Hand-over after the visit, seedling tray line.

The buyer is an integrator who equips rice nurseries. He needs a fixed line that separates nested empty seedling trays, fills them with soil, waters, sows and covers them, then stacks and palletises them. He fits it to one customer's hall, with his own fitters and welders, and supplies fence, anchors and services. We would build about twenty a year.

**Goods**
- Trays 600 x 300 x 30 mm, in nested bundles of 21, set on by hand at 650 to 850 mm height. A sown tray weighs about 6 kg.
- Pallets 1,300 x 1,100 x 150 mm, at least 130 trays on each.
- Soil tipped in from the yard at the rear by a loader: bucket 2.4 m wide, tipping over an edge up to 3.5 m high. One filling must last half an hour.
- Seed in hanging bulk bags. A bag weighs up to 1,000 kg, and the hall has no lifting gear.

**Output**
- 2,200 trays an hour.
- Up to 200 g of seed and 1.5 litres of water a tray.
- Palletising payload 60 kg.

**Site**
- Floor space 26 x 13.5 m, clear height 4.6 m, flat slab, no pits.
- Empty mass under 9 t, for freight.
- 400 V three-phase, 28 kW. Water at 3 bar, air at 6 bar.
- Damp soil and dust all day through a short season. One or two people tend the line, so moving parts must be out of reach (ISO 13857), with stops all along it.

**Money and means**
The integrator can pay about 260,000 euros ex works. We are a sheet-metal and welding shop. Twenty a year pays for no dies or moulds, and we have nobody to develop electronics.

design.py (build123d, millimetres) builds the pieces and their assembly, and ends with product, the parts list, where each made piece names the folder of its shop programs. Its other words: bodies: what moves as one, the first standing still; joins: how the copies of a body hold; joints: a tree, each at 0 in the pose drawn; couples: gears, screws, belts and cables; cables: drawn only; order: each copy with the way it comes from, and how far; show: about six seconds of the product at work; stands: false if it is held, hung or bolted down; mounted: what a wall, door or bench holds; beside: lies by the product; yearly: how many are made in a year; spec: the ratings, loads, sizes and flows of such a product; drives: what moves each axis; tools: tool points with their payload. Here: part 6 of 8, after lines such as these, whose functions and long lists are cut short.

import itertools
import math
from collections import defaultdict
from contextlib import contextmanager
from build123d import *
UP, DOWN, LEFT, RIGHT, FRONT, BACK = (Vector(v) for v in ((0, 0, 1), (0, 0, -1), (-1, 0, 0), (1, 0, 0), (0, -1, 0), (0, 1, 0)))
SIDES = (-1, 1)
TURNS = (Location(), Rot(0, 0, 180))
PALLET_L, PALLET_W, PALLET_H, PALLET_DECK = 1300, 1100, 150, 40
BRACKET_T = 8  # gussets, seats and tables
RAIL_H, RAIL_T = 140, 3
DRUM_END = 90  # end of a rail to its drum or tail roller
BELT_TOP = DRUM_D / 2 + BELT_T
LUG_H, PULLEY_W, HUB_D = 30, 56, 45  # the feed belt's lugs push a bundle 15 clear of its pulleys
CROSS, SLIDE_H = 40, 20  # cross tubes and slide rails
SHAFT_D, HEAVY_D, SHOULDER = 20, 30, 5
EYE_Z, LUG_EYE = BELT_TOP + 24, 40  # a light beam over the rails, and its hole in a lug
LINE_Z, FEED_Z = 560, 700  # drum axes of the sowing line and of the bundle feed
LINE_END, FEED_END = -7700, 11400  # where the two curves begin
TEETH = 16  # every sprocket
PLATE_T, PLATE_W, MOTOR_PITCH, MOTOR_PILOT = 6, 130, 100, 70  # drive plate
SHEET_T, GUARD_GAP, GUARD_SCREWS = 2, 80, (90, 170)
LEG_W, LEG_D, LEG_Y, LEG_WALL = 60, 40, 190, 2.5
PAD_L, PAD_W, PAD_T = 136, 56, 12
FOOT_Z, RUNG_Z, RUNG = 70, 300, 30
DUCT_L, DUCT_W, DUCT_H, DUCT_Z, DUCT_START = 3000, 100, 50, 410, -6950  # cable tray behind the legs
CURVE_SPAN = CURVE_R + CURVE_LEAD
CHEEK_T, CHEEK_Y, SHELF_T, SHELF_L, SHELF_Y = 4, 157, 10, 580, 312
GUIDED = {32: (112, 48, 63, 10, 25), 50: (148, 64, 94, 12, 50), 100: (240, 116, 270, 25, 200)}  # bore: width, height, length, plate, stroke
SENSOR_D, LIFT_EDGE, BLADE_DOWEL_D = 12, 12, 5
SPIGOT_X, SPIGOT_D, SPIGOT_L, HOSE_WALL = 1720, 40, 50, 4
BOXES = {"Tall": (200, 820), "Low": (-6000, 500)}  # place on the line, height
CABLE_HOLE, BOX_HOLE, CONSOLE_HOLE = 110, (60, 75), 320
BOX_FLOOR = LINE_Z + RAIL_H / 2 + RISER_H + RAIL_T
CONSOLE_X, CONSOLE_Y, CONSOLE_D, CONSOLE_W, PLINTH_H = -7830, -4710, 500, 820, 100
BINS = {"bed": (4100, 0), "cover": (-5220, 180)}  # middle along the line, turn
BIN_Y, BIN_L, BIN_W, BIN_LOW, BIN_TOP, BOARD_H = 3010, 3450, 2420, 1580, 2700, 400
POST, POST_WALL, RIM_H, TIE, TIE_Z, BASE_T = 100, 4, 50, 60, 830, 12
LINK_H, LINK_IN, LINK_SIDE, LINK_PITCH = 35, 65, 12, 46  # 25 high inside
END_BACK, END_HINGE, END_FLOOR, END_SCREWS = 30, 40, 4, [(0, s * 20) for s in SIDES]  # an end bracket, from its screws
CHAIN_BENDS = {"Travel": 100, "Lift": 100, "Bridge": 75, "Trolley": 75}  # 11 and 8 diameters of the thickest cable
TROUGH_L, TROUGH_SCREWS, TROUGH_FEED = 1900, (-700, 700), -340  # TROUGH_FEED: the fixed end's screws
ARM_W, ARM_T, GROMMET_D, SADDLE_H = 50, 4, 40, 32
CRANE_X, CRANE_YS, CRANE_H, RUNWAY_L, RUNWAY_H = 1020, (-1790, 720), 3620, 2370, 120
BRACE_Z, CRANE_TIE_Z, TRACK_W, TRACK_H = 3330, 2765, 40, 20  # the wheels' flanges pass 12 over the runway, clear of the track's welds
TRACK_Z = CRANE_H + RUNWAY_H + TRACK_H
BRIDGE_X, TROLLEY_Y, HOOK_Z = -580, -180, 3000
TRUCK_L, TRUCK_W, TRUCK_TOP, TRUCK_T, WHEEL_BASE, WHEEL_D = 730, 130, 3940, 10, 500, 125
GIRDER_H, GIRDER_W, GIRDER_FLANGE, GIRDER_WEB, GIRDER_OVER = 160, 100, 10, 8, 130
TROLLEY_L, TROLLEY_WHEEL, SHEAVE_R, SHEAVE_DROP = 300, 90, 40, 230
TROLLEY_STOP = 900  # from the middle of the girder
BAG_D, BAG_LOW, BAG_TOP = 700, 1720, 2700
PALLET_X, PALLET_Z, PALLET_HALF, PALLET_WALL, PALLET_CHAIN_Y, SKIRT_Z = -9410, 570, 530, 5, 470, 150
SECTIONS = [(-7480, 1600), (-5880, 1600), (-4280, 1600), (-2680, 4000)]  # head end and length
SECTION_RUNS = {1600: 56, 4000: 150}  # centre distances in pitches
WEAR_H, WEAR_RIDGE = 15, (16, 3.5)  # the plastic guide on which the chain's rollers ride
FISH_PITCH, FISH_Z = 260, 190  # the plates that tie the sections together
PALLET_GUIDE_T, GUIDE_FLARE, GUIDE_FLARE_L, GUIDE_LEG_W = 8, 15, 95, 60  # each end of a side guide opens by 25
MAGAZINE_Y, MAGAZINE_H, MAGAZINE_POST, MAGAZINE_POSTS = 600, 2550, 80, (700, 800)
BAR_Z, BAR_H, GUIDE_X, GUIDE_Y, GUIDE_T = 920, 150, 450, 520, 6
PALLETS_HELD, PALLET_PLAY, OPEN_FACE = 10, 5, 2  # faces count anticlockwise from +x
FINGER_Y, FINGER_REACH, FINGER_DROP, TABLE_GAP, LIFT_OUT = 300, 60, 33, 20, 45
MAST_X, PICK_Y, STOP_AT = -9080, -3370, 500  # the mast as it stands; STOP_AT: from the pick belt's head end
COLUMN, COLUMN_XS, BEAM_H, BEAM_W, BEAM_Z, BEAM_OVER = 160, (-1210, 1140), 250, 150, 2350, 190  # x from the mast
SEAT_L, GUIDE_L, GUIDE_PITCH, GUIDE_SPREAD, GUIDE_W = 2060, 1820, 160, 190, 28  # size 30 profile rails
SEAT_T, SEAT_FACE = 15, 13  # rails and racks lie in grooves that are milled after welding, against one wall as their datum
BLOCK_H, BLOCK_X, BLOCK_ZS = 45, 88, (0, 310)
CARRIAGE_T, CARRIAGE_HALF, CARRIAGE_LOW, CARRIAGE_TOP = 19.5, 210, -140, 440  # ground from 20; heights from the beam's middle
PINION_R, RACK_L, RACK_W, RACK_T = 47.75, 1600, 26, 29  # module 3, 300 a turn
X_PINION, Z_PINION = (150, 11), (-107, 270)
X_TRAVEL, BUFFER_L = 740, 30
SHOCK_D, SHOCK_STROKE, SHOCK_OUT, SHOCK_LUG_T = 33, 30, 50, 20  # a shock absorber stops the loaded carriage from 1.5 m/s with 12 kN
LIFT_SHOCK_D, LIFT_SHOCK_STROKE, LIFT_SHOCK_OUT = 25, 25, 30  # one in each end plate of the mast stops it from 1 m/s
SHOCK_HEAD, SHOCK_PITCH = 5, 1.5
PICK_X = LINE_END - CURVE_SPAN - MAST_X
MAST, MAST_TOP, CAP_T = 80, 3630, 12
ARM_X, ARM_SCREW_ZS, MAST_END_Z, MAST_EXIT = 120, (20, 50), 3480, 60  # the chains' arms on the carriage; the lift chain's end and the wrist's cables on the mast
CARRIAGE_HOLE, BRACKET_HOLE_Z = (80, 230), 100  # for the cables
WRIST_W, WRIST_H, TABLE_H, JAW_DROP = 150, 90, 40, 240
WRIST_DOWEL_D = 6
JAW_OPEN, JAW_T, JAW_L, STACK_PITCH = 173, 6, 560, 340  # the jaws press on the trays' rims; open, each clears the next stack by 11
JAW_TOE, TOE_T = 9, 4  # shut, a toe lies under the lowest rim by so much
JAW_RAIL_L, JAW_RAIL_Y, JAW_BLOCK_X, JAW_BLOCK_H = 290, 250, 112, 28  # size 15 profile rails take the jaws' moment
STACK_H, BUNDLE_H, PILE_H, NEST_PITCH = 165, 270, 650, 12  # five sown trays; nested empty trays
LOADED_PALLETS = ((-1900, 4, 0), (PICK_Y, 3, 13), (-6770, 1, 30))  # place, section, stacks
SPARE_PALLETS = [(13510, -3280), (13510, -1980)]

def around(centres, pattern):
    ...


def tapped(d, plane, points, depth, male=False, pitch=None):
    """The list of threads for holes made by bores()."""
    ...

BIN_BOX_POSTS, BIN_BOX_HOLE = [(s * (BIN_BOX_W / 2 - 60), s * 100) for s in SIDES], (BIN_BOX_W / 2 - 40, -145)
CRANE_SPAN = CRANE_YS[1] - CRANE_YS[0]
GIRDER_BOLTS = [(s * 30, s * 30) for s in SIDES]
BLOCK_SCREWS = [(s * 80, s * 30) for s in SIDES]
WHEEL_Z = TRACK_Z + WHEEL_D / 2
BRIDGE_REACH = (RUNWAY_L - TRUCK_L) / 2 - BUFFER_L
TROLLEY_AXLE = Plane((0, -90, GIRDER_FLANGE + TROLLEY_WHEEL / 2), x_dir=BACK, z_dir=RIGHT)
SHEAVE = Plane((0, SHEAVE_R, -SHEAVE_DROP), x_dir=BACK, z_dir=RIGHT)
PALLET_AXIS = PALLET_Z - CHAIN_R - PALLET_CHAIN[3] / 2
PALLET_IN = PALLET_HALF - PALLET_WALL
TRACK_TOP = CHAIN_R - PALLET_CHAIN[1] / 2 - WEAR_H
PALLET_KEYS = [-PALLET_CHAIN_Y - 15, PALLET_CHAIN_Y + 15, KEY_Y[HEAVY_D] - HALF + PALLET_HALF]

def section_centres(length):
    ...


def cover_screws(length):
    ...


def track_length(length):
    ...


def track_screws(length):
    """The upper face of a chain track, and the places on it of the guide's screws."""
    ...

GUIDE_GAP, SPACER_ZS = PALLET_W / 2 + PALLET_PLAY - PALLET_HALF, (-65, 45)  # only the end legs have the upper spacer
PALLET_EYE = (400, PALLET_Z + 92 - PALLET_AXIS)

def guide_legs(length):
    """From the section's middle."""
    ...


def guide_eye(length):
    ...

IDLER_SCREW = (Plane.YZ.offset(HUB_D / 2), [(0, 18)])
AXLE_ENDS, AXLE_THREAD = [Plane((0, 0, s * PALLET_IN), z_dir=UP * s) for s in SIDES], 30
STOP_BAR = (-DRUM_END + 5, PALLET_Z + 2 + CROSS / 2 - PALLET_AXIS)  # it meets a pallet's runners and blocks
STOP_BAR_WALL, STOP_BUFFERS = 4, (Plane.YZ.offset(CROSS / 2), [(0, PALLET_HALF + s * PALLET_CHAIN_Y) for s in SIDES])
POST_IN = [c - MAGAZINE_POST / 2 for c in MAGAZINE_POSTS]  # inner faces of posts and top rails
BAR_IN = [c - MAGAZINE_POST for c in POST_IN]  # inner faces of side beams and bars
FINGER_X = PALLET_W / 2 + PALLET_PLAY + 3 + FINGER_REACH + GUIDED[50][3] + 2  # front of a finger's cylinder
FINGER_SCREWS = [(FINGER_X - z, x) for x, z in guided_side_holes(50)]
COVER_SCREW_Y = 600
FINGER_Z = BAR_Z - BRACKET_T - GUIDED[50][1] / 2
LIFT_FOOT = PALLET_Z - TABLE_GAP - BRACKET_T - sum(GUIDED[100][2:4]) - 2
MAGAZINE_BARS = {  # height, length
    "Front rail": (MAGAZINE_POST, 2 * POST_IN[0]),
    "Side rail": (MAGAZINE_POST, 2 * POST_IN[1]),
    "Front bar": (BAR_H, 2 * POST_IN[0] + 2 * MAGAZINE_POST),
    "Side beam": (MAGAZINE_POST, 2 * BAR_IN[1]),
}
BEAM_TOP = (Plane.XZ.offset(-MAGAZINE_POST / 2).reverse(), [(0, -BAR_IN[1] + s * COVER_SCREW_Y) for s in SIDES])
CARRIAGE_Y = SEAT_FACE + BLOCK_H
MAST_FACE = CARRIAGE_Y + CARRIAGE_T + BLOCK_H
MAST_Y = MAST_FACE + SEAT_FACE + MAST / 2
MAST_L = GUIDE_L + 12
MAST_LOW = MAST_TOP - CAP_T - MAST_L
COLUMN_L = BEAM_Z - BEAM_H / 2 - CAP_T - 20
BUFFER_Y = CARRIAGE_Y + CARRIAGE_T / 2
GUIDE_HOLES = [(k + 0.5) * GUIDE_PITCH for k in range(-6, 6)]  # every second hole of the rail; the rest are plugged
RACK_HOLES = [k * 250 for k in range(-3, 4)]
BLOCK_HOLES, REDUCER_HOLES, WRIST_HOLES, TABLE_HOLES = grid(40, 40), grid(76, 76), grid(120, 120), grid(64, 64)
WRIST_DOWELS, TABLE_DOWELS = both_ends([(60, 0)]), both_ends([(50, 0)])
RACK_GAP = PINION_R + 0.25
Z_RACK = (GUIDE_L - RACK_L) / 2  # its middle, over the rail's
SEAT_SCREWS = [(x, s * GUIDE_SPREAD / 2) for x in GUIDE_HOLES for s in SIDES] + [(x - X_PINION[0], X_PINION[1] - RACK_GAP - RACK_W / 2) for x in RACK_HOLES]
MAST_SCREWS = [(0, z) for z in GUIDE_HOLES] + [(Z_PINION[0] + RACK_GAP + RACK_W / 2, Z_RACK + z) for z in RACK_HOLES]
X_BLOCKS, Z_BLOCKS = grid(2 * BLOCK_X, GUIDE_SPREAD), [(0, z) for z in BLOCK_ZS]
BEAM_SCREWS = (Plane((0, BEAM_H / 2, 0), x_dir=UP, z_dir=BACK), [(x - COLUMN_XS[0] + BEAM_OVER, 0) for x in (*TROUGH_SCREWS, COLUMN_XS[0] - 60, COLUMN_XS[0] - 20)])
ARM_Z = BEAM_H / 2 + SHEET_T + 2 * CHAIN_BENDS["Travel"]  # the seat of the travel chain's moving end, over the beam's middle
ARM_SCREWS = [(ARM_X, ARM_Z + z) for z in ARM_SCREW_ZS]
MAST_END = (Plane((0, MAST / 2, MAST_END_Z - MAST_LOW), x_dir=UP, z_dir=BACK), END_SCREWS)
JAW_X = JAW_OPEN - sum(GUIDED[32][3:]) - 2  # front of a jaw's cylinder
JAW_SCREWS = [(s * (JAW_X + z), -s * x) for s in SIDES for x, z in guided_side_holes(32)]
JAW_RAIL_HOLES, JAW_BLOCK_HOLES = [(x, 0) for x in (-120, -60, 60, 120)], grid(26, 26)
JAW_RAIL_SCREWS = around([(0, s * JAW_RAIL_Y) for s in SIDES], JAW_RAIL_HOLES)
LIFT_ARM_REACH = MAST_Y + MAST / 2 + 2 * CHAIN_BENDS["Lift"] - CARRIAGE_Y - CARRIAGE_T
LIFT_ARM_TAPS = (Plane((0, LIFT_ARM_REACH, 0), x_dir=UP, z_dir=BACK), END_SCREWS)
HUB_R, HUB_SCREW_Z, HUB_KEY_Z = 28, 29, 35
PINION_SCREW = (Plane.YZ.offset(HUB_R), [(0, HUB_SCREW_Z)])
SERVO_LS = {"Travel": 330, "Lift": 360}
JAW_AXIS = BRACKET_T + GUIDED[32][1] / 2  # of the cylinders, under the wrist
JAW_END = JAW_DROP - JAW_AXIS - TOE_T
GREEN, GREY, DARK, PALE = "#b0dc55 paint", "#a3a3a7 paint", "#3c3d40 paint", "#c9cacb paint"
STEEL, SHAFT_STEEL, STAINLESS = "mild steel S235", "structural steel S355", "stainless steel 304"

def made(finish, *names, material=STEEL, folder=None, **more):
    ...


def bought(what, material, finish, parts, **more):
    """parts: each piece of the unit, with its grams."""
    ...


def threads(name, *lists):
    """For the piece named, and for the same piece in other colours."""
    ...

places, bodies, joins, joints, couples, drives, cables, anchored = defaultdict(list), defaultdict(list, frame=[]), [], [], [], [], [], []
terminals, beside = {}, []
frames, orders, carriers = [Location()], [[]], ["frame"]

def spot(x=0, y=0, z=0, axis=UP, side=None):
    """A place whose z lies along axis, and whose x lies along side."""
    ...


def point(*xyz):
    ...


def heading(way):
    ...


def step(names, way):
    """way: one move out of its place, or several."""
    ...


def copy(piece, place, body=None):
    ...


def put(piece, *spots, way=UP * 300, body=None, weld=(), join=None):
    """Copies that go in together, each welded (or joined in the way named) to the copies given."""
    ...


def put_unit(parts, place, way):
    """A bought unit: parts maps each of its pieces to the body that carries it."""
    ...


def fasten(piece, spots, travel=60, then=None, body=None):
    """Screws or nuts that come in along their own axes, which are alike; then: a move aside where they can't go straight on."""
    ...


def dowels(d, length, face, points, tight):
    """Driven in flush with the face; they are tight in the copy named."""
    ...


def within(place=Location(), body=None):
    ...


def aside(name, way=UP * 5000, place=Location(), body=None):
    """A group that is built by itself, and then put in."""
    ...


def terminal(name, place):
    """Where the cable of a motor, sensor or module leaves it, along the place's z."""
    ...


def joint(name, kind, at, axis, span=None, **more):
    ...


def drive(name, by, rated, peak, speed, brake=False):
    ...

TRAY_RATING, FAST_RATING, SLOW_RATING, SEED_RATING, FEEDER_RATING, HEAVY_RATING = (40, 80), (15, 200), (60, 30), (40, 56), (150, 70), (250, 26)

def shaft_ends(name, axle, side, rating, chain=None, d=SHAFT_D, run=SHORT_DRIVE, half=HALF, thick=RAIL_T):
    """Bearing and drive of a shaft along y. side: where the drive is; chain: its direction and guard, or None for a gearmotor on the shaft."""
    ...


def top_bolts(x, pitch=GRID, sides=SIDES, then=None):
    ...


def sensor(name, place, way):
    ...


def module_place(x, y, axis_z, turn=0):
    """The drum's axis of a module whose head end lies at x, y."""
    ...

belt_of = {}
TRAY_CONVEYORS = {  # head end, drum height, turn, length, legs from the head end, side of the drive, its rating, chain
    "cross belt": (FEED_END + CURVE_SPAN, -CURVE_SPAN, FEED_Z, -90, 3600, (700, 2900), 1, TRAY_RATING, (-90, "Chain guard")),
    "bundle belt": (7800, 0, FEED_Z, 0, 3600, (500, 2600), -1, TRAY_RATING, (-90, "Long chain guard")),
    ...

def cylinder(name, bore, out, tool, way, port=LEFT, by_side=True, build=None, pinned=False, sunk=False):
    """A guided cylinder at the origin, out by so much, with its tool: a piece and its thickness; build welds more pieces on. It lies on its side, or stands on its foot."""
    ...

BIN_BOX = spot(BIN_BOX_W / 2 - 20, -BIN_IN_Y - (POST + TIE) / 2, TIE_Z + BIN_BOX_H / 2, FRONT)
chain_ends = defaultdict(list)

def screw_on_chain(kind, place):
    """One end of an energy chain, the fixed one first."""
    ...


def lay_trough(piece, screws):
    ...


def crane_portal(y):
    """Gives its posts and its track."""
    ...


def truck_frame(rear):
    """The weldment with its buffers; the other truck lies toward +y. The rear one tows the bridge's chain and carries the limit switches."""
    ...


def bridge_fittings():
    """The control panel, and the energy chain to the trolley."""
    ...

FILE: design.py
def hoist():
    """Under the girder, at the trolley's place."""
    trolley = joint("crane trolley", "slide", (0, 0, 0), BACK, [sum(CRANE_YS) / 2 - TROLLEY_Y + s * (TROLLEY_STOP - TROLLEY_L / 2) for s in SIDES])
    with within(body=trolley):
        wheel, sheave = joint("trolley wheel", "hinge", TROLLEY_AXLE.origin, LEFT), joint("hoist sheave", "hinge", SHEAVE.origin, RIGHT)
        frame, roller, case, drum = put_unit({"Trolley": None, "Trolley wheel": wheel, "Hoist": None, "Hoist sheave": sheave}, Location(), BACK * 1300)
        joint("hoist", "cord", (0, 0, -SHEAVE_DROP), DOWN, (-250, 1700), after={trolley: -1000})
        terminal("hoist", spot(160, SHEAVE_R + 85, -SHEAVE_DROP, BACK))
    cables.append({"d": 16, "finish": "blackened steel", "through": [[trolley, point(0, 0, -SHEAVE_DROP), DOWN], ["hoist", point(0, 0, HOOK_Z + 205 - TRUCK_TOP), DOWN]]})
    couples.append({"follows": "hoist", "drive": sheave, "ratio": math.radians(SHEAVE_R), "drum": drum})
    drive(sheave, [case, drum], 420, 700, 140, True)
    drive(trolley, [frame, roller], 400, 900, 170, True)
    return roller


def build_crane():
    portals = [crane_portal(y) for y in CRANE_YS]
    for k, s in enumerate(SIDES):
        put("Crane tie", spot(s * CRANE_X, CRANE_YS[0] + POST / 2, CRANE_TIE_Z, BACK), way=RIGHT * s * 200, weld=[posts[k] for posts, _ in portals])
    bridge = joint("crane bridge", "slide", (BRIDGE_X, CRANE_YS[0], TRACK_Z), RIGHT, [s * BRIDGE_REACH - BRIDGE_X for s in SIDES], lifts_off=True)
    with aside(bridge, UP * 1500, Pos(BRIDGE_X, 0), bridge):
        with within(Pos(0, sum(CRANE_YS) / 2, TRUCK_TOP)):
            flange = put("Girder flange", Location())
            web = put("Girder web", spot(0, -CRANE_SPAN / 2 - GIRDER_OVER, GIRDER_H / 2, BACK), weld=flange)
            put("Girder flange", Pos(0, 0, GIRDER_H - GIRDER_FLANGE), weld=web)
        with within(Pos(0, TROLLEY_Y, TRUCK_TOP)):
            couples.append({"follows": "trolley wheel", "drive": "crane trolley", "between": [hoist(), flange], "friction": True})
        with within(Pos(0, sum(CRANE_YS) / 2, TRUCK_TOP)):
            put("Trolley stop", *[Pos(0, s * (TROLLEY_STOP + 20), -BASE_T) for s in SIDES], way=DOWN * 100)
            for s in SIDES:
                fasten("Bolt M10x20", [Pos(s * 30, e * (TROLLEY_STOP + 20), GIRDER_FLANGE) for e in SIDES], 40)
        for k, (y, turn, (_, track)) in enumerate(zip(CRANE_YS, TURNS, portals)):
            with within(Pos(0, y) * turn):
                with aside(f"end truck {k + 1}", DOWN * 300):
                    truck_frame(k == 1)
                    for s, parts in zip(SIDES, (("Wheel block", "Crane wheel"), ("Driven block", "Driven wheel"))):
                        wheel = joint(f"bridge wheel {2 * k + 1 + (s > 0)}", "hinge", (s * WHEEL_BASE / 2, 0, WHEEL_Z), BACK)
                        by = put_unit(dict(zip(parts, (None, wheel))), Pos(s * WHEEL_BASE / 2, 0, WHEEL_Z), DOWN * 300)
                        fasten("Bolt M10x25", [Pos(s * WHEEL_BASE / 2 + u, v, TRUCK_TOP) for u, v in BLOCK_SCREWS])
                        couples.append({"follows": wheel, "drive": bridge, "between": [by[1], track], "friction": True})
                    drive(wheel, by, 50, 110, 150, True)
                    terminal(f"bridge motor {k + 1}", spot(WHEEL_BASE / 2, TRUCK_W / 2 + 128, WHEEL_Z + 75, BACK))
                for u, v in GIRDER_BOLTS:
                    fasten("Bolt M10x20", [Pos(u, v, TRUCK_TOP + GIRDER_FLANGE)], 40)
        bridge_fittings()
    with within(Pos(BRIDGE_X, TROLLEY_Y, HOOK_Z), "hoist"):
        hook = put("Hook", Location(), way=DOWN * 200)
        bag = [copy("Bag sling", Location()), copy("Seed bag", Pos(0, 0, BAG_LOW - HOOK_Z))]
        step(bag, [UP * 18, RIGHT * 87 + UP * 50])
        joins.append([bag[0], hook, "rests"])


# ---------------------------------------------------------------- pallet conveyor and magazine

for n, run in SECTION_RUNS.items():
    made(GREY, f"Pallet side {n}", f"Chain track {n}", f"Side guide {n}")
    made(GREEN, f"Chain cover {n}")
    bought(f"roller chain 16B-1 with straight plates, {2 * run + TEETH} pitches", "steel", "steel", {f"Pallet chain {n}": 69 * (2 * run + TEETH)})
    bought(f"chain guide for 16B-1, UHMW-PE T profile {CROSS} x {WEAR_H}, {track_length(n)} long, with a counterbored hole and slots", "HDPE", "black plastic",
           {f"Chain guide {n}": round(0.49 * track_length(n))})
    threads(f"Chain track {n}", tapped(5, *track_screws(n), 2))
    threads(f"Pallet side {n}", tapped(6, Plane.XY.offset(PALLET_WALL), cover_screws(n), PALLET_WALL))
    threads(f"Side guide {n}", tapped(SENSOR_D, Plane.XY.offset(PALLET_GUIDE_T), guide_eye(n), PALLET_GUIDE_T, pitch=1))
made(GREY, "Pallet skirt", "Pallet cross tube", "Pallet leg", "Guide spacer", "Finger cover", "Lift stool", "Pallet table", "Finger")
made(GREY, "Fish plate", "Stop bar", "Stop post", "Pallet guide", "Short pallet guide")
made(GREEN, *MAGAZINE_BARS, "Magazine post", "Magazine base", "Finger seat")
made("zinc steel", "Pallet shaft", "Idler axle", material=SHAFT_STEEL)
bought("sprocket 16B-1, 16 teeth, bore 30, keyway 8", "steel C45", "steel", {"Pallet sprocket": 2100})
bought("idler sprocket 16B-1, 16 teeth, with insert ball bearing, bore 30, and grub screw", "steel C45", "steel", {"Idler sprocket": 1300, "Idler ring": 280})
threads("Pallet sprocket", tapped(6, Plane.YZ.offset(30), [(0, 24)], 12))
threads("Idler ring", tapped(6, *IDLER_SCREW, (HUB_D - HEAVY_D) / 2))
threads("Idler axle", *[tapped(16, end, [(0, 0)], AXLE_THREAD) for end in AXLE_ENDS])
threads("Finger seat", tapped(6, Plane.XY.offset(BRACKET_T), FINGER_SCREWS, BRACKET_T))
threads("Side beam", tapped(6, *BEAM_TOP, POST_WALL))
threads("Stop bar", tapped(8, *STOP_BUFFERS, STOP_BAR_WALL))


def pallet_frame(length):
    """The weldment of a section. Gives its side plates."""
    centres, floor, count = section_centres(length), -PALLET_AXIS, 1 + length // 800
    sides = [put(f"Pallet side {length}", spot(0, -PALLET_IN, 0, FRONT))]
    crosses = put("Pallet cross tube", *[spot(220 + k * (centres - 440) / (count - 1), -PALLET_IN, TRACK_TOP - SLIDE_H - LEG_D / 2, BACK) for k in range(count)],
                  way=BACK * 200, weld=sides)
    ends = (20 - DRUM_END, length - DRUM_END - 20 - RAIL_T)
    skirts = put("Pallet skirt", *[spot(x, 0, floor, RIGHT) for x in ends], way=BACK * 200, weld=sides)
    sides.append(put(f"Pallet side {length}", spot(0, PALLET_HALF, 0, FRONT), way=BACK * 200, weld=crosses + skirts))
    put(f"Chain track {length}", *[spot(80, s * PALLET_CHAIN_Y, TRACK_TOP - SLIDE_H / 2, RIGHT) for s in SIDES], weld=crosses)
    legs = guide_legs(length)
    seats = [(x, SPACER_ZS[0]) for x in legs] + [(x, SPACER_ZS[1]) for x in (legs[0], legs[-1])]
    for turn, side in zip(reversed(TURNS), sides):
        with within(Pos(length / 2 - DRUM_END, 0) * turn):
            spacers = put("Guide spacer", *[spot(x, PALLET_HALF, z, BACK) for x, z in seats], way=BACK * 100, weld=side)
            put(f"Side guide {length}", spot(0, PALLET_HALF + GUIDE_GAP, 0, BACK, LEFT), way=BACK * 100, weld=spacers)
    feet = [(x, s * (PALLET_IN - LEG_D / 2)) for s in SIDES for x in (ends[0] + 45, ends[1] - 42)]
    for k, (x, y) in enumerate(feet):
        post = put("Pallet leg", Pos(x, y, floor + FOOT_Z + PAD_T), way=DOWN * 400, weld=sides[k // 2])
        put("Foot plate", Pos(x, y, floor + FOOT_Z), way=DOWN * 100, weld=post)
    return sides, [spot(x, y, floor, side=FRONT * y) for x, y in feet]


def pallet_section(name, y, length):
    centres = section_centres(length)
    with aside(name, UP * 2000, module_place(PALLET_X, y, PALLET_AXIS, 90)):
        sides, feet = pallet_frame(length)
        if length > 1600:
            put("Lift stool", Pos(MAGAZINE_Y - y - DRUM_END, 0, LIFT_FOOT - PAD_T - PALLET_AXIS), way=DOWN * 200, weld=sides)
        if y == SECTIONS[0][0]:
            posts = [put("Stop post", spot(0, s * PALLET_HALF + SHELF_T * (s > 0), 0, FRONT), way=BACK * s * 100, weld=side) for s, side in zip(SIDES, sides)]
            put("Stop bar", spot(STOP_BAR[0], -PALLET_HALF, STOP_BAR[1], BACK), weld=posts)
            put("Buffer", *[spot(STOP_BAR[0] + CROSS / 2, s * PALLET_CHAIN_Y, STOP_BAR[1], RIGHT) for s in SIDES], way=RIGHT * 50)
        anchored.extend(put("Anchor foot", *feet, way=DOWN * 120))
        for s in SIDES:
            with within(Pos(80, s * PALLET_CHAIN_Y, TRACK_TOP)):
                put(f"Chain guide {length}", Location())
                fasten("Screw M5x10", [Pos(*at, WEAR_H - 8) for at in track_screws(length)[1]])
        for turn in TURNS:
            with within(Pos(length / 2 - DRUM_END, 0) * turn):
                put(f"Chain cover {length}", Location())
                fasten("Screw M6x10", [spot(e * (length / 2 - 400), PALLET_HALF + SHEET_T, 0, BACK) for e in SIDES])
        sensor(name + " eye", spot(PALLET_EYE[0], PALLET_HALF + GUIDE_GAP + PALLET_GUIDE_T - CHEEK_T, PALLET_EYE[1], BACK), BACK * 100)
        joint(name, "hinge", (0, 0, 0), FRONT)
        wheels = []
        with aside(name + " shaft", LEFT * 300, spot(axis=BACK), name):
            axle = put("Pallet shaft", Location())
            for s, z in zip(SIDES, PALLET_KEYS):
                put("Key 8", Pos(0, 0, z), way=RIGHT * 50, weld=axle, join="press")
                hub = spot(0, 0, s * PALLET_CHAIN_Y, UP * s)
                wheels.append(put("Pallet sprocket", hub, way=UP * s * 300))
                fasten("Set screw M6x10", [hub * spot(HEAVY_D / 2 + 13, 0, 24, RIGHT)], 30)
        shaft_ends(name, axle, 1, HEAVY_RATING, d=HEAVY_D, half=PALLET_HALF, thick=PALLET_WALL)
        idlers, tails = [joint(f"{name} idler {k}", "hinge", (centres, 0, 0), FRONT) for k in (1, 2)], []
        with aside(name + " idlers", UP * 300, spot(centres, 0, 0, BACK)):
            put("Idler axle", Location())
            for s, idler in zip(SIDES, idlers):
                hub = spot(0, 0, s * PALLET_CHAIN_Y, DOWN * s)
                tails.append(put_unit({"Idler ring": None, "Idler sprocket": idler}, hub, UP * s * 100)[1])
                fasten("Set screw M6x6", [hub * spot(HEAVY_D / 2 + 6, *IDLER_SCREW[1][0], RIGHT)], 30)
        for s, wheel, idler, tail in zip(SIDES, wheels, idlers, tails):
            fasten("Bolt M16x30", [spot(centres, s * PALLET_HALF, 0, BACK * s)])
            couples.append({"follows": idler, "drive": name, "between": [tail, wheel], "belt": put(f"Pallet chain {length}", spot(0, s * PALLET_CHAIN_Y, 0, FRONT), way="wound")})
    belt_of[name] = [couple["belt"] for couple in couples[-2:]]


def build_pallet_conveyor():
    for k, (y, length) in enumerate(SECTIONS):
        pallet_section(f"pallet chains {k + 1}", y, length)
    for y, _ in SECTIONS[1:]:
        for s in SIDES:
            with within(spot(PALLET_X + s * PALLET_HALF, y, FISH_Z, RIGHT * s)):
                put("Fish plate", Location(), way=UP * 50)
                fasten("Bolt M10x25", [Pos(e * FISH_PITCH / 2, 0, PLATE_T) for e in SIDES])
                fasten("Nut M10", [spot(e * FISH_PITCH / 2, 0, -PALLET_WALL, DOWN) for e in SIDES], 18)


def magazine_bar_spot(name, out, z):
    """Along y, with its inner face at x = out."""
    return spot(out + MAGAZINE_POST / 2, -MAGAZINE_BARS[name][1] / 2, z + MAGAZINE_BARS[name][0] / 2, BACK, LEFT)


def build_magazine():
    """The lift takes the stack off the fingers and lowers it by one pallet; the fingers go in under the next deck, and the lowest is set on the chains.
    The side toward -x is open: there a fork truck sets new pallets on the last two, which the lift has raised."""
    with within(Pos(PALLET_X, MAGAZINE_Y)):
        with within(Pos(0, 0, LIFT_FOOT + GUIDED[100][2]) * Rot(0, 0, 90)):
            under = cylinder("pallet lift", 100, LIFT_OUT, ("Pallet table", BRACKET_T), UP * 500, FRONT, False, sunk=True)
        top, faces, rails = MAGAZINE_H - MAGAZINE_POST, [Rot(0, 0, 90 * k) for k in range(4)], []
        with aside("magazine", UP * 3000):
            bars = [put("Front bar", faces[3] * magazine_bar_spot("Front bar", BAR_IN[1], BAR_Z))]
            beams = put("Side beam", *[turn * magazine_bar_spot("Side beam", BAR_IN[0], BAR_Z) for turn in TURNS], weld=bars)
            bars.append(put("Front bar", faces[1] * magazine_bar_spot("Front bar", BAR_IN[1], BAR_Z), way=BACK * 100, weld=beams))
            posts = [put("Magazine post", Pos(e * MAGAZINE_POSTS[0], s * MAGAZINE_POSTS[1], BASE_T), way=BACK * s * 100, weld=bars[s > 0])
                     for e, s in ((1, -1), (1, 1), (-1, 1), (-1, -1))]
            for k, (post, face) in enumerate(zip(posts, faces)):
                rail = "Front rail" if k % 2 else "Side rail"
                rails.append(k != OPEN_FACE and put(rail, face * magazine_bar_spot(rail, POST_IN[k % 2], top), weld=[post, posts[(k + 1) % 4]]))
                anchored.append(put("Magazine base", frames[-1].inverse() * places["Magazine post"][k] * Pos(0, 0, -BASE_T), way=DOWN * 50, weld=post))
            for turn, beam in zip(TURNS, beams):
                put("Finger seat", *[turn * Pos(0, s * FINGER_Y, BAR_Z - BRACKET_T) for s in SIDES], way=DOWN * 100, weld=beam)
            for k, (face, rail, bar) in enumerate(zip(faces, rails, (beams[0], bars[1], beams[1], bars[0]))):
                with within(face * Pos(POST_IN[k % 2], 0)):
                    guides = [Pos(0, s * (GUIDE_X if k % 2 else GUIDE_Y)) for s in SIDES]
                    put("Pallet guide" if rail else "Short pallet guide", *guides, way=LEFT * 50, weld=[rail, bar] if rail else bar)
            for k, turn in enumerate(TURNS):
                with within(turn):
                    for s in SIDES:
                        with within(spot(FINGER_X, s * FINGER_Y, FINGER_Z, LEFT, BACK)):
                            cylinder(f"pallet finger {2 * k + 1 + (s > 0)}", 50, 0, ("Finger", GUIDE_T), BACK * 200, FRONT)
                    put("Finger cover", Location(), way=[UP * 10, RIGHT * 300])
                    fasten("Screw M6x10", [Pos(BAR_IN[0] + MAGAZINE_POST / 2, s * COVER_SCREW_Y, BAR_Z + MAGAZINE_POST + SHEET_T) for s in SIDES])
        for k in range(PALLETS_HELD):
            z = PALLET_Z - TABLE_GAP + LIFT_OUT + k * PALLET_H
            under = lay("Pallet", Pos(0, 0, z), under, [UP * max(BAR_Z + MAGAZINE_POST + 30 - z, 20), LEFT * 1500], "pallet lift")


# ---------------------------------------------------------------- palletizer

made(PALE, "Column base", "Column", "Column gusset", "Column cap", "Beam gusset", "Beam", "Beam cap", "Rail seat", "Buffer lug", "Carriage", "Gripper plate")
made(PALE, "Pale cable saddle", folder="cable_saddle")
made(DARK, "Cable bracket", "Travel arm", "Lift arm", "Mast", "Mast seat", "Mast cap", "Wrist flange", "Jaw", "Jaw toe", "Jaw arm")
bought(f"rubber membrane grommet for a {GROMMET_D} mm hole", "rubber", "black rubber", {"Grommet": 8})
bought(f"hydraulic shock absorber M{SHOCK_D} x {SHOCK_PITCH}, stroke {SHOCK_STROKE}, 400 J, with lock nut", "steel", "blackened steel", {"Shock absorber": 750})

bought(f"hydraulic shock absorber M{LIFT_SHOCK_D} x {SHOCK_PITCH}, stroke {LIFT_SHOCK_STROKE}, 230 J, with lock nut", "steel", "blackened steel", {"Lift absorber": 390})
bought(f"profile rail guide size 15, {JAW_RAIL_L} long, tapped from below, with two blocks", "steel", "steel", {"Jaw rail": 420, "Jaw block": 180})
bought("rubber buffer 40 x 30 with M8 stud", "rubber", "black rubber", {"Buffer": 70})
bought(f"profile rail guide size 30, {GUIDE_L} long, with two blocks", "steel", "steel", {"Profile rail": 8150, "Rail block": 880})
bought(f"rack and pinion set, module 3, 30 teeth, rack {RACK_L} long", "steel C45", "steel", {"Rack": 9400, "Pinion": 1700})
bought("servo motor 400 V 1.5 kW with brake, absolute encoder, thermal sensor and planetary reducer 10:1", "steel", "black paint", {"Travel servo": 9400, "Travel output": 900})
bought("servo motor 400 V 2 kW with brake, absolute encoder, thermal sensor and planetary reducer 15:1", "steel", "black paint", {"Lift servo": 11000, "Lift output": 900})
bought("hollow rotary table 20:1 with servo motor 400 V 0.4 kW, absolute encoder and thermal sensor", "aluminium", "aluminium", {"Wrist case": 4800, "Wrist table": 1900})
threads("Beam", tapped(8, *BEAM_SCREWS, 6))
threads("Carriage", tapped(8, Plane(Plane.XY.origin, x_dir=RIGHT, z_dir=DOWN), [(x, -z) for x, z in ARM_SCREWS], CARRIAGE_T))
threads("Mast", tapped(5, *MAST_END, POST_WALL))
threads("Travel arm", tapped(5, Plane.XY, END_SCREWS, ARM_T))
threads("Lift arm", tapped(5, *LIFT_ARM_TAPS, ARM_T))
threads("Rail seat", tapped(8, Plane.XY.offset(SEAT_FACE), SEAT_SCREWS, SEAT_FACE))
threads("Mast seat", tapped(8, Plane.XY.offset(SEAT_FACE), MAST_SCREWS, SEAT_FACE))
threads("Buffer lug", tapped(SHOCK_D, Plane.XY.offset(SHOCK_LUG_T), [(BUFFER_Y, 0)], SHOCK_LUG_T, pitch=SHOCK_PITCH))
SHOCK_BODY = SHOCK_OUT - SHOCK_HEAD - SHOCK_STROKE  # how far its body stands out of the lug
threads("Shock absorber", tapped(SHOCK_D, Plane.XY.offset(SHOCK_BODY), [(0, 0)], SHOCK_BODY + SHOCK_LUG_T, male=True, pitch=SHOCK_PITCH))
threads("Lift absorber", tapped(LIFT_SHOCK_D, Plane.XY, [(0, 0)], CAP_T, male=True, pitch=SHOCK_PITCH))
threads("Jaw rail", tapped(5, Plane.XY.offset(10), JAW_RAIL_HOLES, 10))
threads("Jaw block", tapped(4, Plane.XY.offset(JAW_BLOCK_H), JAW_BLOCK_HOLES, 6))
threads("Buffer", tapped(8, Plane.XY, [(0, 0)], CAP_T, male=True))
threads("Rail block", tapped(8, Plane.XY.offset(BLOCK_H), BLOCK_HOLES, 13))
threads("Pinion", tapped(6, *PINION_SCREW, 10))
threads("Wrist case", tapped(8, Plane.XY, WRIST_HOLES, 18))
threads("Wrist table", tapped(8, Plane.XY.offset(18 - WRIST_H - TABLE_H), TABLE_HOLES, 18))
threads("Gripper plate", tapped(6, Plane.XY.offset(BRACKET_T), JAW_SCREWS, BRACKET_T))
for name in ("Mast cap", "Wrist flange"):
    threads(name, tapped(LIFT_SHOCK_D, Plane.XY.offset(CAP_T), [(0, BUFFER_Y)], CAP_T, pitch=SHOCK_PITCH))
for name in ("Travel servo", "Lift servo"):
    threads(name, tapped(8, Plane.XY, REDUCER_HOLES, 16))
PALLETIZER = Pos(MAST_X, PICK_Y - MAST_Y)
BRACKET_X = COLUMN_XS[0] - 92  # the back of the cable bracket
WRIST_Z = MAST_LOW - CAP_T
GRIPPER_Z = WRIST_Z - WRIST_H - TABLE_H
TRAVEL, LIFT, WRIST = "palletizer travel", "palletizer lift", "palletizer wrist"


def portal():
    beam = put("Beam", spot(COLUMN_XS[0] - BEAM_OVER, -BEAM_W / 2, BEAM_Z, RIGHT))
    seat = put("Rail seat", spot(0, 0, BEAM_Z, BACK, LEFT), way=BACK * 100, weld=beam)
    for s, x in zip(SIDES, COLUMN_XS):
        with within(Pos(x, -BEAM_W / 2)):
            put("Beam cap", spot(s * BEAM_OVER, 0, BEAM_Z, RIGHT * s), way=RIGHT * s * 100, weld=beam)
            cap = put("Column cap", Pos(0, 0, 20 + COLUMN_L), way=DOWN * 100, weld=beam)
            put("Beam gusset", spot(0, -BEAM_W / 2, BEAM_Z - BEAM_H / 2, FRONT), way=FRONT * 100, weld=[beam, cap])
            column = put("Column", Pos(0, 0, 20), way=DOWN * 100, weld=cap)
            anchored.append(put("Column base", Location(), way=DOWN * 100, weld=column))
            put("Column gusset", *[Rot(0, 0, a) * spot(COLUMN / 2, CAP_T / 2, 20, FRONT) for a in (90, -90)], weld=[column, anchored[-1]])
            if s < 0:
                put("Pale cable saddle", *[spot(0, COLUMN / 2, z, BACK) for z in range(500, 2000, 700)], way=BACK * 50, weld=column)
        put("Buffer lug", spot(s * (CARRIAGE_HALF + X_TRAVEL + SHOCK_OUT), 0, BEAM_Z, RIGHT * s), way=BACK * 100, weld=seat)
    for s in SIDES:
        put("Shock absorber", spot(s * (CARRIAGE_HALF + X_TRAVEL + SHOCK_OUT), BUFFER_Y, BEAM_Z, LEFT * s), way=RIGHT * s * 100)
    with within(Pos(0, -BEAM_W / 2, BEAM_Z + BEAM_H / 2)):
        lay_trough("Trough", TROUGH_SCREWS)
        screw_on_chain("Travel", Pos(TROUGH_FEED, 0, SHEET_T))
        put("Cable bracket", Pos(COLUMN_XS[0] - 40, 0))
        fasten("Screw M8x12", [Pos(COLUMN_XS[0] - 40 + s * 20, 0, CHEEK_T) for s in SIDES])
        put("Grommet", spot(BRACKET_X, 0, BRACKET_HOLE_Z, LEFT), way=LEFT * 50)


def profile_guide(blocks, body):
    """Along x, on a seat under z = 0. The screws that the blocks hide go in with the blocks run aside."""
    rail, runners = copy("Profile rail", Location()), [copy("Rail block", Pos(x, 0), body) for x in blocks]
    step([rail, *runners], UP * 100)
    for x in GUIDE_HOLES:
        fasten("Screw M8x25", [Pos(x, 0, 14)])
        hiding = {name: heading(RIGHT * math.copysign(60, at - x + 0.1)) for name, at in zip(runners, blocks) if abs(at - x) < 56}
        if hiding:
            orders[-1][-1]["aside"] = hiding


def rack():
    bar = put("Rack", Location(), way=UP * 100)
    fasten("Screw M8x30", [Pos(x, -RACK_W / 2, RACK_T - 9) for x in RACK_HOLES])
    return bar


def servo_axis(name, kind, bar, ratio, rating):
    """A servo on the carriage's face at z = 0, with its pinion beyond the plate."""
    shaft_body = joint(name + " pinion", "hinge", (0, 0, 0), UP)
    by = put_unit({f"{kind} servo": None, f"{kind} output": shaft_body}, Location(), DOWN * 200)
    fasten("Screw M8x35", [Pos(x, y, CARRIAGE_T) for x, y in REDUCER_HOLES])
    pinion = put("Pinion", Location(), way=UP * 100, body=shaft_body)
    fasten("Set screw M6x10", [spot(HUB_R, 0, HUB_SCREW_Z, RIGHT)], 30, body=shaft_body)
    couples.append({"follows": shaft_body, "drive": name, "ratio": ratio / math.radians(PINION_R), "between": [pinion, bar], "unit": True})
    drive(name, by, *rating)
    terminal(name, spot(0, 75, 70 - SERVO_LS[kind], BACK))


def mast():
    middle = MAST_LOW + MAST_L / 2
    column = put("Mast", Pos(0, MAST_Y, MAST_LOW))
    seat = put("Mast seat", spot(0, MAST_FACE + SEAT_FACE, middle, FRONT), way=FRONT * 100, weld=column)
    put("Mast cap", Pos(0, 0, MAST_TOP - CAP_T), weld=[column, seat])
    put("Wrist flange", Pos(0, 0, WRIST_Z), way=DOWN * 100, weld=[column, seat])
    with within(spot(0, MAST_FACE, middle, FRONT, UP)):
        profile_guide([BEAM_Z + z - middle for z in BLOCK_ZS], TRAVEL)
        with within(Pos(Z_RACK, -Z_PINION[0] - RACK_GAP)):
            rack()
    put("Lift absorber", spot(0, BUFFER_Y, MAST_TOP - CAP_T, DOWN), way=UP * 100)
    put("Lift absorber", Pos(0, BUFFER_Y, MAST_LOW), way=DOWN * 100)
    put("Grommet", spot(MAST / 2, MAST_Y, MAST_LOW + MAST_EXIT, RIGHT), way=RIGHT * 50)
    with within(Pos(0, MAST_Y, WRIST_Z)):
        joint(WRIST, "hinge", (0, 0, 0), UP, (-90, 90))
        by = put_unit({"Wrist case": None, "Wrist table": WRIST}, Location(), DOWN * 200)
        dowels(WRIST_DOWEL_D, 20, Pos(0, 0, CAP_T), WRIST_DOWELS, by[0])
        for s in SIDES:
            fasten("Screw M8x25", [Pos(x, y, CAP_T) for x, y in WRIST_HOLES if x * s > 0], 50, [RIGHT * s * 100])
        drive(WRIST, by, 24, 70, 180)
        terminal(WRIST, spot(WRIST_W / 2 + 110, 35, 30 - WRIST_H / 2))


def carriage_chains():
    """The travel chain's moving end lies on an arm in front of the carriage; the lift chain hangs in a loop from one behind it to the mast."""
    seat, middle = Pos(ARM_X, -BEAM_W / 2, BEAM_Z + ARM_Z), BEAM_Z + ARM_Z + sum(ARM_SCREW_ZS) / 2
    put("Travel arm", seat, way=FRONT * 100)
    fasten("Screw M8x12", [spot(x, CARRIAGE_Y - ARM_T, BEAM_Z + z, FRONT) for x, z in ARM_SCREWS])
    screw_on_chain("Travel", seat)
    put("Lift arm", Pos(0, CARRIAGE_Y + CARRIAGE_T, middle), way=BACK * 100)
    fasten("Screw M8x12", [spot(x, CARRIAGE_Y + CARRIAGE_T + ARM_T, BEAM_Z + z, BACK) for x, z in ARM_SCREWS])
    screw_on_chain("Lift", spot(0, CARRIAGE_Y + CARRIAGE_T + LIFT_ARM_REACH, middle, BACK, DOWN))
    with within(body=LIFT):
        screw_on_chain("Lift", spot(0, MAST_Y + MAST / 2, MAST_END_Z, BACK, DOWN))


def jaw():
    """The weldment, on its cylinder's plate."""
    with aside(f"jaw {len(places['Jaw']) + 1}", UP * 100):
        sheet = put("Jaw", Location())
        put("Jaw toe", spot(-JAW_L / 2, JAW_END + TOE_T / 2, (JAW_T - JAW_TOE) / 2, RIGHT, UP), way=BACK * 50, weld=sheet)
        under = BRACKET_T + JAW_BLOCK_H - JAW_AXIS
        put("Jaw arm", *[spot(s * JAW_RAIL_Y, under, JAW_BLOCK_X - JAW_OPEN, BACK, UP) for s in SIDES], way=DOWN * 50, weld=sheet)
    return sheet


def gripper():
    """Each jaw hangs on two rail blocks; its cylinder clamps the stack by its rims."""
    names = ("right jaw", "left jaw")
    put("Gripper plate", Pos(0, 0, -BRACKET_T), way=DOWN * 200)
    dowels(WRIST_DOWEL_D, 20, spot(0, 0, -BRACKET_T, DOWN), TABLE_DOWELS, "Wrist table-1")
    fasten("Screw M8x20", [spot(x, y, -BRACKET_T, DOWN) for x, y in TABLE_HOLES])
    for s in SIDES:
        with within(spot(0, s * JAW_RAIL_Y, -BRACKET_T, DOWN)):
            step([copy("Jaw rail", Location()), *[copy("Jaw block", Pos(e * JAW_BLOCK_X, 0), name) for e, name in zip((1, -1), names)]], UP * 100)
    for s in SIDES:
        fasten("Screw M5x16", [Pos(x, y) for x, y in JAW_RAIL_SCREWS if y * s > 0], 30, [BACK * s * 200])
    for name, turn in zip(names, TURNS):
        with within(turn):
            with within(spot(JAW_X, 0, -JAW_AXIS, RIGHT, FRONT)):
                cylinder(name, 32, GUIDED[32][4], ("Jaw", JAW_T), BACK * 300, BACK, build=jaw)
            blocks = [(JAW_BLOCK_X, s * JAW_RAIL_Y) for s in SIDES]
            fasten("Screw M4x12", [spot(x, y, -2 * BRACKET_T - JAW_BLOCK_H, DOWN) for x, y in around(blocks, JAW_BLOCK_HOLES)], body=name)


def build_palletizer():
    x, y = TRAY_CONVEYORS["pick belt"][:2]
    with within(Pos(x, y + STOP_AT, LINE_Z) * Rot(0, 0, 90)):
        with aside("pick stop", UP * 300, Pos(0, 0, RAIL_H / 2)):
            put("Sensor lug", spot(70, 0, PAD_T, LEFT, FRONT), weld=put("Bridge plate", Location()))
            sensor("pick eye", spot(70, 0, PAD_T + LUG_EYE, LEFT), LEFT * 100)
        top_bolts(0)
    with aside("palletizer", [RIGHT * 65 + BACK * 95, UP * 4000], PALLETIZER):
        portal()
        joint(TRAVEL, "slide", (0, CARRIAGE_Y, BEAM_Z), RIGHT, (-X_TRAVEL, X_TRAVEL))
        for s in SIDES:
            with within(spot(0, SEAT_FACE, BEAM_Z + s * GUIDE_SPREAD / 2, BACK)):
                profile_guide((-BLOCK_X, BLOCK_X), TRAVEL)
        with within(spot(X_PINION[0], SEAT_FACE, BEAM_Z + X_PINION[1] - RACK_GAP, BACK, LEFT)):
            x_rack = rack()
        with aside("carriage", BACK * 500, body=TRAVEL):
            put("Carriage", spot(0, CARRIAGE_Y + CARRIAGE_T, BEAM_Z, FRONT))
            span = (BEAM_Z + CARRIAGE_TOP - MAST_TOP + CAP_T + LIFT_SHOCK_OUT, BEAM_Z + CARRIAGE_LOW - MAST_LOW - LIFT_SHOCK_OUT)
            joint(LIFT, "slide", (0, MAST_Y, BEAM_Z), UP, span, after={TRAVEL: PICK_X})
            with within(spot(X_PINION[0], CARRIAGE_Y + CARRIAGE_T, BEAM_Z + X_PINION[1], FRONT)):
                servo_axis(TRAVEL, "Travel", x_rack, -1, (950, 2850, 1500, True))
            with within(spot(Z_PINION[0], CARRIAGE_Y, BEAM_Z + Z_PINION[1], BACK, LEFT)):
                servo_axis(LIFT, "Lift", f"Rack-{len(places['Rack']) + 1}", -1, (1900, 5700, 1000, True))
            with aside("mast", BACK * 300, body=LIFT):
                mast()
            fasten("Screw M8x30", [spot(x, CARRIAGE_Y, BEAM_Z + z, FRONT) for x, z in around(Z_BLOCKS, BLOCK_HOLES)])
            carriage_chains()
        fasten("Screw M8x30", [spot(x, CARRIAGE_Y + CARRIAGE_T, BEAM_Z + z, BACK) for x, z in around(X_BLOCKS, BLOCK_HOLES)], 32, body=TRAVEL)
        with within(Pos(0, MAST_Y, GRIPPER_Z), WRIST):
            gripper()


# ---------------------------------------------------------------- what the line works on

bought("plastic pallet 1300 x 1100 x 150", "HDPE", "#2f6fc4 plastic", {"Pallet": 18000}, prop=True)
bought("five sown seedling trays 600 x 300", "PP", "#555450 plastic", {"Sown stack": 30000}, prop=True)
bought("21 nested seedling trays 600 x 300", "PP", "#2e2e30 plastic", {"Tray bundle": 10500}, prop=True)
bought("52 nested seedling trays 600 x 300", "PP", "#3a3a3a plastic", {"Tray pile": 26000}, prop=True)
LAYER = [Pos(-350, s * 325) * Rot(0, 0, 90) for s in SIDES] + [Pos(200, (k - 1.5) * STACK_PITCH) for k in range(4)]
UNDERNEATH = ((4, 5), (2, 3), (1, 5), (1, 4), (0, 3), (0, 2))  # the two stacks of the turned layer below that carry each one


def lay(piece, place, on, way=UP * 300, body=None):
    return put(piece, place, way=way, body=body, weld=on, join="rests")


def build_loads():
    for name, piece, axis_z, spots in (
        ("bundle belt", "Tray bundle", FEED_Z, (Pos(8450, 0), Pos(10320, 0))),
        ("cross belt", "Tray bundle", FEED_Z, (Pos(FEED_END + CURVE_SPAN, -3500) * Rot(0, 0, 90),)),
        ("stacker belt", "Sown stack", LINE_Z, (Pos(-7450, 0),)),
        ("pick belt", "Sown stack", LINE_Z, [Pos(LINE_END - CURVE_SPAN, y) * Rot(0, 0, 90) for y in (-920, PICK_Y)]),
    ):
        for place in spots:
            lay(piece, Pos(0, 0, axis_z + BELT_TOP) * place, belt_of[name])
    for y, section, count in LOADED_PALLETS:
        with within(Pos(PALLET_X, y, PALLET_Z)):
            way = [UP * 200, FRONT * 1400]
            pallet, load = lay("Pallet", Location(), belt_of[f"pallet chains {section}"], way), []
            for k in range(count):  # each layer is turned, so that it binds the one below
                layer, n = divmod(k, len(LAYER))
                under = [load[(layer - 1) * len(LAYER) + m] for m in UNDERNEATH[n]] if layer else pallet
                load.append(lay("Sown stack", Pos(0, 0, PALLET_H + layer * STACK_H) * TURNS[layer % 2] * LAYER[n], under, way))
    for x, y in SPARE_PALLETS:
        pallet = put("Pallet", Pos(x, y))
        beside.extend([pallet, *[lay("Tray pile", Pos(x + i * 330, y + s * 315, PALLET_H) * Rot(0, 0, 90), pallet) for i in (-1, 0, 1) for s in SIDES]])


# ---------------------------------------------------------------- cables and hoses

to = dict  # one leg of a run: the coordinates that change
taken, lanes = defaultdict(int), itertools.count()
POWER, TRUNK, SIGNAL, HOSE = (9, "black rubber"), (14, "black rubber"), (5, "grey rubber"), (6, "#3a6fb0 plastic")
MAINS, AIR_MAIN, WATER, DRAIN = (22, "black rubber"), (10, HOSE[1]), (25, "black rubber"), (SPIGOT_D + 2 * HOSE_WALL, "grey rubber")
BEHIND, OVER_DUCT, ON_FLOOR = 400, DUCT_Z + 70, 10


def lead(name, out, *legs):
    """The corners of a run from a terminal; several on one module lie side by side."""
    row, k = divmod(taken[name], 9)
    taken[name] += 1
    place = terminals[name] * Pos(14 * ((k + 1) // 2) * (-1) ** k, -14 * row)
    return run([place.position, (place * Pos(0, 0, out)).position], *legs)


def run(corners, *legs):
    for leg_to in legs:
        corners = [*corners, Vector(*(leg_to.get(axis, value) for axis, value in zip("xyz", corners[-1])))]
    return corners


def cable(kind, *stretches):
    """Each stretch is a body, the corners that it carries, and their radius where that is given."""
    corners = []
    for body, at, radius in ((body, at, radius) for body, some, *radius in stretches for at in some):
        if corners and (at - corners[-1][1]).length < 1:
            continue
        if len(corners) > 1 and (at - corners[-1][1]).get_angle(corners[-1][1] - corners[-2][1]) < 0.1 and body == corners[-1][0]:
            corners.pop()
        corners.append((body, at, radius))
    ways = [b[1] - a[1] for a, b in zip(corners, corners[1:])]
    through = [[*corners[0][:2], ways[0].normalized()]]
    for (body, at, radius), before, after in zip(corners[1:], ways, ways[1:]):
        r = radius[0] if radius else min(3.5 * kind[0], 0.48 * before.length, 0.48 * after.length)
        bend = [[body, at - before.normalized() * r, before.normalized()], [body, at + after.normalized() * r, after.normalized()]]
        through += bend[(bend[0][1] - through[-1][1]).length < 0.01:]
    cables.append({"d": kind[0], "finish": kind[1], "through": [*through, [*corners[-1][:2], ways[-1].normalized()]]})


def energy_chain(kind, near, stroke):
    """Gives a function for the three stretches of a lane in it: at its fixed end, round its bend, and at its moving end.
    near: the end, 0 or 1, that comes closest to the bend; stroke: how far the axis can still go that way."""
    ends, radius = chain_ends[kind], CHAIN_BENDS[kind]
    frame = Plane(ends[0][1])
    step_over = frame.to_local_coords(ends[1][1].position)
    inward, reach = math.copysign(1, step_over.Z), step_over.X * near + stroke / 2 + LINK_PITCH

    def lane(across, off=0):
        r, zs = radius - off, (inward * off, step_over.Z - inward * off)
        first, last = (frame.from_local_coords((x, across, z)) for x, z in zip((0, step_over.X), zs))
        return (ends[0][0], [first]), (ends[near][0], [frame.from_local_coords((reach + r, across, z)) for z in zs], r), (ends[1][0], [last])

    for s, k in itertools.product(SIDES, (-1, 0, 1)):
        cable((LINK_SIDE, "black plastic"), *lane(s * (LINK_IN + LINK_SIDE) / 2, k * (LINK_H - LINK_SIDE) / 2))
    return lane


def range_of(name):
    return next(j["range"] for j in joints if j["name"] == name)


def wire(kind, source, load):
    cable(kind, ("frame", source + load[::-1]))


def in_hole(name):
    """The next free place in a cable hole, from its middle."""
    count = taken[name]
    taken[name] += 1
    return Vector(6.4 * math.sqrt(count + 0.5), 0).rotate(Axis.Z, 137.5 * count)


def from_box(name, out=45):
    """From a module in one of the boxes over the line, out through the rear wall."""
    kind = name.split()[0].capitalize()
    off = in_hole(kind)
    return lead(name, out, to(x=BOXES[kind][0] + BOX_HOLE[0] + off.X), to(z=BOX_FLOOR + BOX_HOLE[1] + off.Y), to(y=BEHIND))


def from_console(name, side=1, out=50, floor=ON_FLOOR):
    """Out through the back wall and down to the floor."""
    off = in_hole(f"console {side}")
    y = CONSOLE_Y + side * CONSOLE_HOLE + off.X
    return lead(name, out, to(x=CONSOLE_X), to(y=y), to(z=PLINTH_H + CABLE_HOLE + off.Y), to(x=CONSOLE_X - CONSOLE_D / 2 - 80), to(z=floor))


def from_bin_box(name):
    off = in_hole("bin box")
    hole = (Pos(BINS["bed"][0], BIN_Y) * BIN_BOX * Pos(*BIN_BOX_HOLE) * Pos(off)).position
    return lead(name, terminals[name].position.Z - hole.Z, to(x=hole.X), to(y=hole.Y + 150))


def from_bin_box_to_tray(name):
    return run(from_bin_box(name), to(z=ON_FLOOR), to(y=BIN_Y - BIN_W / 2 - 200), to(x=BINS["bed"][0] + 900 + 12 * taken["bin box"]), to(y=BEHIND + 100), to(z=OVER_DUCT))


def by_duct(kind, source, load):
    """Both runs end behind the line; between them the cable lies in the tray."""
    k = next(lanes) % 32
    down = [to(y=BEHIND), to(z=OVER_DUCT), to(y=LEG_Y + LEG_D / 2 + 18 + 10.5 * (k % 8)), to(z=DUCT_Z - 16 + 10 * (k // 8))]
    wire(kind, run(source, *down), run(load, *down))


def to_line(corners):
    """From behind the console, under the pick belt, to the start of the tray."""
    shift = 16 * next(lanes) % 128
    return run(corners, to(x=LINE_END - CURVE_SPAN - 60 + shift), to(y=BEHIND + 80 + shift), to(x=DUCT_START + 40 + shift), to(z=OVER_DUCT))


def under_feed(corners):
    """From the infeed curve, between the legs of the bundle belt."""
    shift = 12 * (next(lanes) % 6)
    return run(corners, to(z=FEED_Z - 110), to(x=FEED_END + 40 + shift), to(y=60 + shift), to(x=8020))
